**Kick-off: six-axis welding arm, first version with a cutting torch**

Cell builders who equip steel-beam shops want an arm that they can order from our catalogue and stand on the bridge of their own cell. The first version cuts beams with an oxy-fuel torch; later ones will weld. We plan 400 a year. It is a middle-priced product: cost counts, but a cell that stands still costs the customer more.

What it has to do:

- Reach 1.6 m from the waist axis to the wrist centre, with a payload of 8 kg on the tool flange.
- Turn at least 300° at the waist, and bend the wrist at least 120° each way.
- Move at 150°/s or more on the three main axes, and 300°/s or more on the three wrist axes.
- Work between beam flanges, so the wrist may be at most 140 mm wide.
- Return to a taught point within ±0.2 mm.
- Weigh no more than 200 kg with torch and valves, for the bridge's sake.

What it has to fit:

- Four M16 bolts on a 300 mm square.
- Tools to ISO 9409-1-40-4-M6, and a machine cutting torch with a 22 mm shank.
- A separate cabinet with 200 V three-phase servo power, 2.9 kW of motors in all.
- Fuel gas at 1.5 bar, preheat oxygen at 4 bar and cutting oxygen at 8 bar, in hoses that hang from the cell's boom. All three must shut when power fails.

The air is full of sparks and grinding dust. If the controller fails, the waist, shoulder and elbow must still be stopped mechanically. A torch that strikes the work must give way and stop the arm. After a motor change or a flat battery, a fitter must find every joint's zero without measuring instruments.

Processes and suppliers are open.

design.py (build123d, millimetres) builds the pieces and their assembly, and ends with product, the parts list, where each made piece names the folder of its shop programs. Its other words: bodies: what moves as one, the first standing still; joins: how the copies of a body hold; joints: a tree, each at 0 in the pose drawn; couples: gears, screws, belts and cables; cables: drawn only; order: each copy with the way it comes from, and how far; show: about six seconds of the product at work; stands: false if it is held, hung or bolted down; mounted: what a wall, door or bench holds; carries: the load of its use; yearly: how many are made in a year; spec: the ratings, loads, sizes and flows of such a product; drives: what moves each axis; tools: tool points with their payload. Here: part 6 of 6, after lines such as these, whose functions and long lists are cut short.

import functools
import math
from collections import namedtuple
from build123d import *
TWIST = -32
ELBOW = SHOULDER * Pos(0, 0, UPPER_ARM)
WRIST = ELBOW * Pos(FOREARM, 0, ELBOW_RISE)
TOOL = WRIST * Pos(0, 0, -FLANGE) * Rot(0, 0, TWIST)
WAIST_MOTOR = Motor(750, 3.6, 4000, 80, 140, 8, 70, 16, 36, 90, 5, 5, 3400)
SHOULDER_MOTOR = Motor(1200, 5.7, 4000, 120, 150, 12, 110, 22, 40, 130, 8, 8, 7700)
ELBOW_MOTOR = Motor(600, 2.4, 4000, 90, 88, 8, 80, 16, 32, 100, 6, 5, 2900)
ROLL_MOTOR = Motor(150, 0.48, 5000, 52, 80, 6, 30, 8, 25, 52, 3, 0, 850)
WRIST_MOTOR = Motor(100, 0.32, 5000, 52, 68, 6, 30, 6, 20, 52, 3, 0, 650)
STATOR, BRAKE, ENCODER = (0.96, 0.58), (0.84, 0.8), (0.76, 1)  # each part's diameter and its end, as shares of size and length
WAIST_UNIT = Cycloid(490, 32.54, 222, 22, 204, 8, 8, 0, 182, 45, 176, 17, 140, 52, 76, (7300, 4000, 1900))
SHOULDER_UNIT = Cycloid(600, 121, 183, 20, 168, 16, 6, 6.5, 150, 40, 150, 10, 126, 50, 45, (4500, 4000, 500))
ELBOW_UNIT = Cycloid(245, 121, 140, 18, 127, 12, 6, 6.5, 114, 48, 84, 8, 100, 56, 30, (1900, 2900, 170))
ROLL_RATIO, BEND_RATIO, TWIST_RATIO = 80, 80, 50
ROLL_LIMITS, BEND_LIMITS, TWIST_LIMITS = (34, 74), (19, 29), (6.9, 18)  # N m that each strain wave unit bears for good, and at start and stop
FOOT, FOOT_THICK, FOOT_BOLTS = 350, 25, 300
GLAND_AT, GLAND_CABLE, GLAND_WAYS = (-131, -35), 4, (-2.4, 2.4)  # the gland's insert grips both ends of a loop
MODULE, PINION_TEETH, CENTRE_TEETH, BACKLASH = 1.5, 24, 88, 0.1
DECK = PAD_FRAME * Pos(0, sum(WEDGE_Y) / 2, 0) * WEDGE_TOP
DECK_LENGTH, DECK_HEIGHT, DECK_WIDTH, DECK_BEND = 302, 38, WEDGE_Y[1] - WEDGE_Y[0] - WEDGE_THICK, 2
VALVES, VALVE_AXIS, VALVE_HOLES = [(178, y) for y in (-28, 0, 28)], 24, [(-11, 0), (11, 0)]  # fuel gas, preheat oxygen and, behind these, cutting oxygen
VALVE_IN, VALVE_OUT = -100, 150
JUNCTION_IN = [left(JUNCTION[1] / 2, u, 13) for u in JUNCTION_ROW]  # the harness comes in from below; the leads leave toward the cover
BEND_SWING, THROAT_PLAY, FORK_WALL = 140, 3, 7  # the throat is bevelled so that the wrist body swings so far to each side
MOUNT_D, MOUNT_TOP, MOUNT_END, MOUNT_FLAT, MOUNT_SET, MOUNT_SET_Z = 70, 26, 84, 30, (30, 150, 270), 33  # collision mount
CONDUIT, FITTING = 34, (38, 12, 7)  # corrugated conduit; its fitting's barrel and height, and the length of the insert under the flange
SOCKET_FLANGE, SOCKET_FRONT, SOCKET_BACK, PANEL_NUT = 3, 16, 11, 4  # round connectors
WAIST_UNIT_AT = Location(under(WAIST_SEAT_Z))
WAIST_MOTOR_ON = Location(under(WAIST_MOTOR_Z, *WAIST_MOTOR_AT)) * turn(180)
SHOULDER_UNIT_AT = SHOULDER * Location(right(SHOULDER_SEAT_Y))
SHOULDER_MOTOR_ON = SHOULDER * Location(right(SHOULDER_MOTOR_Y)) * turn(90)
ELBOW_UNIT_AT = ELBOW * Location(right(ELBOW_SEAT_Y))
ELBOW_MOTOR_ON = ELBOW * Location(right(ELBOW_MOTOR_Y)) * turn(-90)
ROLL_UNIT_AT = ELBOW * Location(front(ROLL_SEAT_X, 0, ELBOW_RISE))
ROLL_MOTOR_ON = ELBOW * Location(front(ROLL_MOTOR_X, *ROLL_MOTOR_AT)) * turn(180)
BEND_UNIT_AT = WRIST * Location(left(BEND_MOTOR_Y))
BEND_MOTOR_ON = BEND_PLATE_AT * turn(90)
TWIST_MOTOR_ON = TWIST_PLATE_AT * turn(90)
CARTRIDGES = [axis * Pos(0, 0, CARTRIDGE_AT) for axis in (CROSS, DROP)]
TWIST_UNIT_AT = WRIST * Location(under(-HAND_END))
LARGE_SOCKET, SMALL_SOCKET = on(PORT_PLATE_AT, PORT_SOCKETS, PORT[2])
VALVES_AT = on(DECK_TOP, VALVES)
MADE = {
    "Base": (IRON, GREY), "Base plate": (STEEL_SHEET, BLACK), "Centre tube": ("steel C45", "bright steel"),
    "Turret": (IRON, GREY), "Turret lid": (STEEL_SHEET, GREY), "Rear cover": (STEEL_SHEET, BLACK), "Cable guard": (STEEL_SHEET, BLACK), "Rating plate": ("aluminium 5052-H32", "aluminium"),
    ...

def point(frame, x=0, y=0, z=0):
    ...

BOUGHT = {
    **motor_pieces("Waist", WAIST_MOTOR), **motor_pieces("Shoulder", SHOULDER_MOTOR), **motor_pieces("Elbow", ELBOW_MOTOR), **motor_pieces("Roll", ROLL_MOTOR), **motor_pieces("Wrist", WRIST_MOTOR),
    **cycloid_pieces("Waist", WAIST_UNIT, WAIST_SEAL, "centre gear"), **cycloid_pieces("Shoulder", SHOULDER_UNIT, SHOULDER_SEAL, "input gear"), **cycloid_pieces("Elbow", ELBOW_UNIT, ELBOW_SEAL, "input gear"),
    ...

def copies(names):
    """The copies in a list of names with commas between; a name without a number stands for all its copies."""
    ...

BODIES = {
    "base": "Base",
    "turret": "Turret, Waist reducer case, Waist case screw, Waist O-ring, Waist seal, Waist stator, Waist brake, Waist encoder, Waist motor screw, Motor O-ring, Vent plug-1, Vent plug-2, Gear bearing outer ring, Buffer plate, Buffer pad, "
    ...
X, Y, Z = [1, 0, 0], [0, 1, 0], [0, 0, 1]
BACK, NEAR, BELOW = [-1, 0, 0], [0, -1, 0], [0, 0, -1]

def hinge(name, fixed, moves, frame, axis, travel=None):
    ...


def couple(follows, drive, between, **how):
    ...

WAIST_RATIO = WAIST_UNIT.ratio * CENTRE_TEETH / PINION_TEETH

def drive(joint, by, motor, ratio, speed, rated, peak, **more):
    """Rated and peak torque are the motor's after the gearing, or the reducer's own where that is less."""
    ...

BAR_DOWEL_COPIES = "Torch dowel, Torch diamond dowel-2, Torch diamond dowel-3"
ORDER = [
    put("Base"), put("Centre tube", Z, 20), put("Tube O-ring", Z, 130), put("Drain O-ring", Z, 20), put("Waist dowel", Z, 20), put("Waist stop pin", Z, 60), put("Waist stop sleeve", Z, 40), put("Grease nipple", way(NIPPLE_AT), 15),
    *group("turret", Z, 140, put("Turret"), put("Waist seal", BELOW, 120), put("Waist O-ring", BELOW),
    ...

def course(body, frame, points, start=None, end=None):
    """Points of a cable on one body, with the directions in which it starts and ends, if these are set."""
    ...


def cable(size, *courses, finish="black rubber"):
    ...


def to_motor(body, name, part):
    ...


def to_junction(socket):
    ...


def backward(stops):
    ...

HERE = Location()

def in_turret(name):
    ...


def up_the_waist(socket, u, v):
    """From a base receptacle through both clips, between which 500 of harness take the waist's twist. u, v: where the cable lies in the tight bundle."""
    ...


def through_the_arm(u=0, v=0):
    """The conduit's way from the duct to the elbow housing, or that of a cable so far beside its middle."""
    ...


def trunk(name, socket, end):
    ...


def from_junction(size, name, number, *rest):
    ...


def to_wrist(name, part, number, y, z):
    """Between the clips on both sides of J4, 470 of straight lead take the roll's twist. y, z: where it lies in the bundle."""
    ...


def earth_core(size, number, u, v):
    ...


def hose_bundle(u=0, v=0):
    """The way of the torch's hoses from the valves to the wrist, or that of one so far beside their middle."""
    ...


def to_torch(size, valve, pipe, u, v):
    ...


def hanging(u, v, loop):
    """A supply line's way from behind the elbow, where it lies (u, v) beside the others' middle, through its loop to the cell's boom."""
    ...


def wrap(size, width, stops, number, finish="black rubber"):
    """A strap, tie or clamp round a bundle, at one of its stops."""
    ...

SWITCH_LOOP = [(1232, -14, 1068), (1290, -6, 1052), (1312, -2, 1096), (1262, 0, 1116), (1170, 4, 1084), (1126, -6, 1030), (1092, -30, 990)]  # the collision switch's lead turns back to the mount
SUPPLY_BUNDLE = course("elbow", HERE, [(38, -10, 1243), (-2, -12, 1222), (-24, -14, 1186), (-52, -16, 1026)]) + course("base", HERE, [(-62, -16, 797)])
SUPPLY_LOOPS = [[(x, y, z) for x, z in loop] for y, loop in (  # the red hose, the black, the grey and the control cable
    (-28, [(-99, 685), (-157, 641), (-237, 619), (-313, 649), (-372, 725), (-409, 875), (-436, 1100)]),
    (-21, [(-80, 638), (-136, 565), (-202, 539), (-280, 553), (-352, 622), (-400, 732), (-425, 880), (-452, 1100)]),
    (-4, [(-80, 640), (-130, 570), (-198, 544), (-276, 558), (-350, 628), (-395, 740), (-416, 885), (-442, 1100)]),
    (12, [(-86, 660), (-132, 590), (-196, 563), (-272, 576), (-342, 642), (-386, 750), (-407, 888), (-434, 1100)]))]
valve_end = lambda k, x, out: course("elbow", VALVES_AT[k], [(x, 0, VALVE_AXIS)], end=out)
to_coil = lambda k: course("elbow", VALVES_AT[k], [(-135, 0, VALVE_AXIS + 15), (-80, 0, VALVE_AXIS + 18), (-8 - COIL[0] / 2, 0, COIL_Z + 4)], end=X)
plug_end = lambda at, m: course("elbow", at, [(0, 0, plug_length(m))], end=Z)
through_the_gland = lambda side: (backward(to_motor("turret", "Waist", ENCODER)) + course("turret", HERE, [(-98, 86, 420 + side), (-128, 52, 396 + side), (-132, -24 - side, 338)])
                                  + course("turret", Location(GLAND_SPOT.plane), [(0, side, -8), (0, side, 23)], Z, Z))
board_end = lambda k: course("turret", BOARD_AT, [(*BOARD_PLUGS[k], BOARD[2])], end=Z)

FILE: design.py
# Electrics. The cabinet holds the six amplifiers, the brake supply and the two-channel stop circuit, which cuts servo power, drops the brakes and shuts the gas.
#   Each amplifier limits its motor's current and trips on overload.
#   200 V three-phase servo power, 2.9 kW: the power receptacle, and from it a flexing cable for each motor, with three phases, earth and the brake's pair.
#     Shoulder 7 A, 21 A at peak: 4 x 1.5 mm2 in 9 mm. Waist 4.6 A (14) and elbow 3.3 A (10): 4 x 1 mm2 in 8 mm. Roll 1.3 A (4), bend and twist 1 A (3): 4 x 0.5 mm2 in 6 mm.
#     Its seven large pins carry the six phases of shoulder and waist, and the earth lead; its 28 small ones the other four motors' phases and earths, and the six brakes' pairs.
#     Only bend's and twist's cables are parted at the junction block.
#   24 V brakes, 2.4 A in all: the power receptacle, and the pair in each motor's cable.
#   5 V encoders, 0.6 A, with their serial pairs: the base receptacle, whose shell is smaller. Waist and shoulder have cables of their own;
#     one of 9 mm, with eight pairs of 0.14 mm2, runs to the junction block for elbow, roll, bend and twist.
#   Backup: 3.6 V, under 1 mA, from the battery board to all six encoders; that of the outer four joins their cable behind the base receptacle.
#   24 V user lines, 1 A: base receptacle, a cable of 12 x 0.25 mm2 in 8 mm, junction block, the small receptacle at the elbow's rear, and from there the three gas valves' coils and the collision switch.
#   The large receptacle beside it brings in the cell's own signals for the torch.
#   Earth: 2.5 mm2 from the power receptacle to the base's own screw. The shoulder's and the waist's earth cores leave their cables behind the receptacle, each for a lug and a screw beside that one.
#     Turret, elbow housing and wrist fork are earthed by their motors' earth cores and bare seats.
#   A spare core of the waist encoder's plug hangs in a loop under the turret's gland
CABLES = [
    cable(8, up_the_waist(0, -8.4, 3.6), in_turret("Waist power"), to_motor("turret", "Waist", BRAKE)), cable(5, up_the_waist(1, -10.3, -2.6), in_turret("Waist encoder"), to_motor("turret", "Waist", ENCODER)),
    cable(9, up_the_waist(0, 6.3, 5.8), in_turret("Shoulder power"), to_motor("turret", "Shoulder", BRAKE)), cable(5, up_the_waist(1, 1.2, 10.5), in_turret("Shoulder encoder"), to_motor("turret", "Shoulder", ENCODER)),
    trunk("Elbow", 0, to_motor("elbow", "Elbow", BRAKE)), trunk("Roll", 0, to_motor("elbow", "Roll", BRAKE)), trunk("Twist", 0, to_junction(JUNCTION_IN[3])), trunk("Bend", 0, to_junction(JUNCTION_IN[0])),
    trunk("User", 1, to_junction(JUNCTION_IN[1])), trunk("Encoders", 1, to_junction(JUNCTION_IN[2])), cable(CONDUIT, through_the_arm(), finish="#2b2b2b plastic"),
    earth_core(3.5, 0, -14, 10), earth_core(3, 1, -13, -4), earth_core(2.5, 2, -9, 14),
    cable(3, board_end(0), in_turret("Waist backup"), to_motor("turret", "Waist", ENCODER)), cable(3, board_end(1), in_turret("Shoulder backup"), to_motor("turret", "Shoulder", ENCODER)),
    cable(3, board_end(2), in_turret("Arm backup"), backward(up_the_waist(1, -4, 0.1))),
    from_junction(4, "Elbow encoder", 6, to_motor("elbow", "Elbow", ENCODER)), from_junction(4, "Roll encoder", 7, to_motor("elbow", "Roll", ENCODER)),
    from_junction(5, "Large user", 2, course("elbow", LARGE_SOCKET, [(0, 7, -SOCKET_BACK)], end=Z)), from_junction(5, "Small user", 3, course("elbow", SMALL_SOCKET, [(0, 0, -SOCKET_BACK)], end=Z)),
    to_wrist("Bend", BRAKE, 0, 0, 3), to_wrist("Bend", ENCODER, 1, -4, 0), to_wrist("Twist", BRAKE, 5, 0, -3), to_wrist("Twist", ENCODER, 4, 4, 0),
    cable(12, plug_end(LARGE_SOCKET, 25), course("elbow", HERE, [(-26, -50, 1101), (-37, -70, 1164), (-44, -31, 1206), (-54, 30, 1177), (-78, 10, 1000)]), hanging(15, 8, SUPPLY_LOOPS[3])[4:]),
    cable(5, plug_end(SMALL_SOCKET, 12), course("elbow", HERE, [(15, -42, 1130), (8, -52, 1195), (70, -53, 1245)]), to_coil(0)),
    cable(5, plug_end(SMALL_SOCKET, 12), course("elbow", HERE, [(14, -34, 1132), (18, -18, 1196), (82, -17, 1254)]), to_coil(1)),
    cable(5, plug_end(SMALL_SOCKET, 12), course("elbow", HERE, [(18, -32, 1134), (18, 8, 1200), (72, 24, 1246)]), to_coil(2)),
    cable(4, plug_end(SMALL_SOCKET, 12), course("elbow", HERE, [(22, -30, 1135), (35, -8, 1200)]), course("elbow", ELBOW * DECK, [(0, 0, 22), (DECK_LENGTH, 0, 22)], X, X),
          hose_bundle(0, -11), course("tool", HERE, SWITCH_LOOP), course("tool", TOOL, [(MOUNT_D / 2, 0, -55)], end=BACK)),
    cable(16, valve_end(0, VALVE_IN, BACK), hanging(-12, 0, SUPPLY_LOOPS[0]), finish="#8c4a44 rubber"), cable(12, valve_end(1, VALVE_IN, BACK), hanging(0, 8, SUPPLY_LOOPS[1])),
    cable(18, valve_end(2, VALVE_IN, BACK), hanging(4, -7, SUPPLY_LOOPS[2]), finish="#6f7472 rubber"),
    to_torch(14, 0, 2, -7, -3.5), to_torch(12, 1, 1, 0, 7.5), to_torch(14, 2, 0, 7, -3.5),
    # Straps on the torch's hoses, a sleeve and ties on the supply lines, and the joint in the red hose with its clamp
    wrap(33, 20, hose_bundle(), 13), wrap(33, 20, hose_bundle(), 15), wrap(46, 44, SUPPLY_BUNDLE, 1), *[wrap(42, 5, hanging(0, 0, SUPPLY_LOOPS[1]), k) for k in (3, 4)],
    wrap(44, 5, course("base", HERE, [(x - 6, -14, z) for x, _, z in SUPPLY_LOOPS[0]]), 5),
    *[wrap(size, width, course("base", HERE, SUPPLY_LOOPS[0]), 1, "zinc steel") for size, width in ((19, 30), (24, 9))],
    cable(GLAND_CABLE, through_the_gland(GLAND_WAYS[0]), course("turret", HERE, [(-133, -33, 255), (-133, -33, 241), (-127, -44, 233), (-122, -53, 243), (-127, -42, 255)]), backward(through_the_gland(GLAND_WAYS[1]))),
]

product = {
    "name": "Six-axis welding robot arm with cutting torch",
    "yearly": 400,
    "pieces": {**{name: {"folder": name.lower().replace(" ", "_"), "material": material, "finish": finish} for name, (material, finish) in MADE.items()}, **BOUGHT},
    "bodies": {body: copies(names) for body, names in BODIES.items()},
    "joins": [copies(pair) + ["press"] for pair in [
        "Waist seal, Turret", "Shoulder seal, Turret", "Elbow seal, Elbow housing", "Cable sleeve, Roll flange", "Waist dowel, Base", "Hub dowel-1, Upper arm", "Hub dowel-2, Upper arm", "Forearm dowel-1, Roll flange", "Forearm dowel-2, Wrist fork", "Tool dowel, Tool flange",
        "Waist stop pin, Base", "Waist stop sleeve, Waist stop pin", "Elbow stop pin, Elbow housing", "Elbow stop sleeve, Elbow stop pin", "Torch diamond dowel-1, Mount adapter", *[f"{dowel}, Torch bar" for dowel in copies(BAR_DOWEL_COPIES)],
        "Gear bearing inner ring, Waist centre gear", "Roll bearing inner ring, Roll flange", "Cheek bearing inner ring, Bevel cartridge-1", *[f"Standoff-{k}, Rear cover" for k in (1, 2, 3, 4)], *[f"{dowel}, Elbow housing" for dowel in copies("Bracket dowel")], *[f"{plug}, Wrist fork" for plug in copies("Cheek plug")],
        *[f"Shaft bearing inner ring-{k}, {'Cross' if k < 3 else 'Drop'} shaft" for k in (1, 2, 3, 4)]]]
             + [["Cable sleeve-1", "Roll flange-1", "snap"], ["Torch-1", "Torch clamp-1", "clamp"]]  # the standoffs are self-clinching
             + [[f"Buffer pad-{k}", f"Buffer plate-{k}", "glue"] for k in (1, 2)],  # a buffer is sold with its cone bonded to its plate

    "joints": [  # the controller keeps the six ranges, the bend within 100 degrees of straight while the torch's tail is within a quarter turn of the forearm, and the tool off the base; beyond them waist, shoulder and elbow meet their buffers
        hinge("waist", "base", "turret", WAIST_UNIT_AT, Z, [-167, 167]), hinge("shoulder", "turret", "upper arm", SHOULDER_UNIT_AT, Y, [-90, 155]), hinge("elbow", "upper arm", "elbow", ELBOW_UNIT_AT, NEAR, [-85, 180]),
        hinge("roll", "elbow", "forearm", ROLL_UNIT_AT, X, [-180, 180]), hinge("bend", "forearm", "wrist", WRIST, NEAR, [90 - BEND_SWING, 90 + BEND_SWING]), hinge("twist", "wrist", "tool", TWIST_UNIT_AT, Z, [-400 - TWIST, 400 - TWIST]),
        hinge("centre gear", "turret", "centre gear", WAIST_UNIT_AT, Z), hinge("waist rotor", "turret", "waist rotor", WAIST_MOTOR_ON, Z), hinge("shoulder rotor", "turret", "shoulder rotor", SHOULDER_MOTOR_ON, Y),
        hinge("elbow rotor", "elbow", "elbow rotor", ELBOW_MOTOR_ON, NEAR), hinge("roll input", "elbow", "roll input", ROLL_UNIT_AT, X), hinge("roll rotor", "elbow", "roll rotor", ROLL_MOTOR_ON, X),
        hinge("bend input", "forearm", "bend input", BEND_UNIT_AT, NEAR), hinge("bend rotor", "forearm", "bend rotor", BEND_MOTOR_ON, NEAR),
        hinge("drop shaft", "wrist", "drop shaft", CARTRIDGES[1], Z), hinge("cross shaft", "wrist", "cross shaft", CARTRIDGES[0], Y), hinge("twist rotor", "forearm", "twist rotor", TWIST_MOTOR_ON, Y)],
    "couples": [
        couple("centre gear", "waist", "Waist centre gear, Waist reducer case", ratio=-WAIST_UNIT.ratio, unit=True), couple("waist rotor", "centre gear", "Waist pinion, Waist centre gear", ratio=-CENTRE_TEETH / PINION_TEETH),
        couple("shoulder rotor", "shoulder", "Shoulder input gear, Shoulder reducer carrier", ratio=SHOULDER_UNIT.ratio, unit=True), couple("elbow rotor", "elbow", "Elbow input gear, Elbow reducer carrier", ratio=-ELBOW_UNIT.ratio, unit=True),
        couple("roll input", "roll", "Roll reducer input, Roll reducer output", ratio=-ROLL_RATIO, unit=True), couple("roll rotor", "roll input", "Roll pulley, Hollow pulley", belt="Roll belt-1"),
        couple("bend input", "bend", "Bend reducer input, Bend reducer output", ratio=-BEND_RATIO, unit=True), couple("bend rotor", "bend input", "Motor pulley-1, Wrist pulley-1", belt="Bend belt-1"),
        couple("drop shaft", "twist", "Twist reducer input, Twist reducer output", ratio=-TWIST_RATIO, unit=True), couple("cross shaft", "drop shaft", "Mitre gear-1, Mitre gear-2", ratio=-1),
        couple("twist rotor", "cross shaft", "Motor pulley-2, Wrist pulley-2", belt="Twist belt-1")],
    "drives": [
        drive("waist", "Waist stator, Waist rotor", WAIST_MOTOR, WAIST_RATIO, 170, WAIST_UNIT.torque, 2.5 * WAIST_UNIT.torque), drive("shoulder", "Shoulder stator, Shoulder rotor", SHOULDER_MOTOR, SHOULDER_UNIT.ratio, 190, SHOULDER_UNIT.torque, 2.5 * SHOULDER_UNIT.torque),
        drive("elbow", "Elbow stator, Elbow rotor", ELBOW_MOTOR, ELBOW_UNIT.ratio, 190, ELBOW_UNIT.torque, 2.5 * ELBOW_UNIT.torque), drive("roll", "Roll stator, Roll rotor", ROLL_MOTOR, ROLL_RATIO, 370, *ROLL_LIMITS),
        drive("bend", "Wrist stator-1, Wrist rotor-1", WRIST_MOTOR, BEND_RATIO, 375, *BEND_LIMITS), drive("twist", "Wrist stator-2, Wrist rotor-2", WRIST_MOTOR, TWIST_RATIO, 600, *TWIST_LIMITS, **{"with": "bend"})],
    "tools": [{"on": "Tool flange-1", "at": point(TOOL), "payload_kg": 8}],
    "cables": CABLES,
    "order": ORDER,
    "show": [
        {"move": {"waist": -35, "shoulder": 25, "elbow": -15, "bend": 40, "twist": -TWIST}, "seconds": 1.3}, {"move": {"shoulder": 42, "elbow": -12, "bend": 75}, "seconds": 0.8},
        {"move": {"waist": 30, "roll": 30}, "seconds": 1.6, "steady": True}, {"move": {"roll": -95, "bend": 145, "twist": 120}, "seconds": 1.1},
        {"move": {"waist": 0, "shoulder": 0, "elbow": 0, "roll": 0, "bend": 0, "twist": 0}, "seconds": 1.4}],
    "carries": [{"on": ["Tool flange-1"], "newtons": 80}, {"on": ["Valve deck-1"], "newtons": 100}],
    "stands": False,
    "mounted": ["Base-1"],
    "spec": {"grams": 170000, "volts": 200, "watts": 2900,  # the mass is an estimate: 165 kg for the arm and 5 kg for torch set and valves
             "mates": [["Tool flange-1", "PCD 40"], ["Base-1", f"holes {FOOT_BOLTS}"]],
             "flows": [{"of": gas, "bar": bar, "in": point(at, VALVE_IN + 3, 0, VALVE_AXIS), "out": point(at, VALVE_OUT - 3, 0, VALVE_AXIS), "bore": 5} for at, (gas, bar) in zip(VALVES_AT, (("fuel gas", 1.5), ("oxygen", 4), ("oxygen", 8)))]},
}
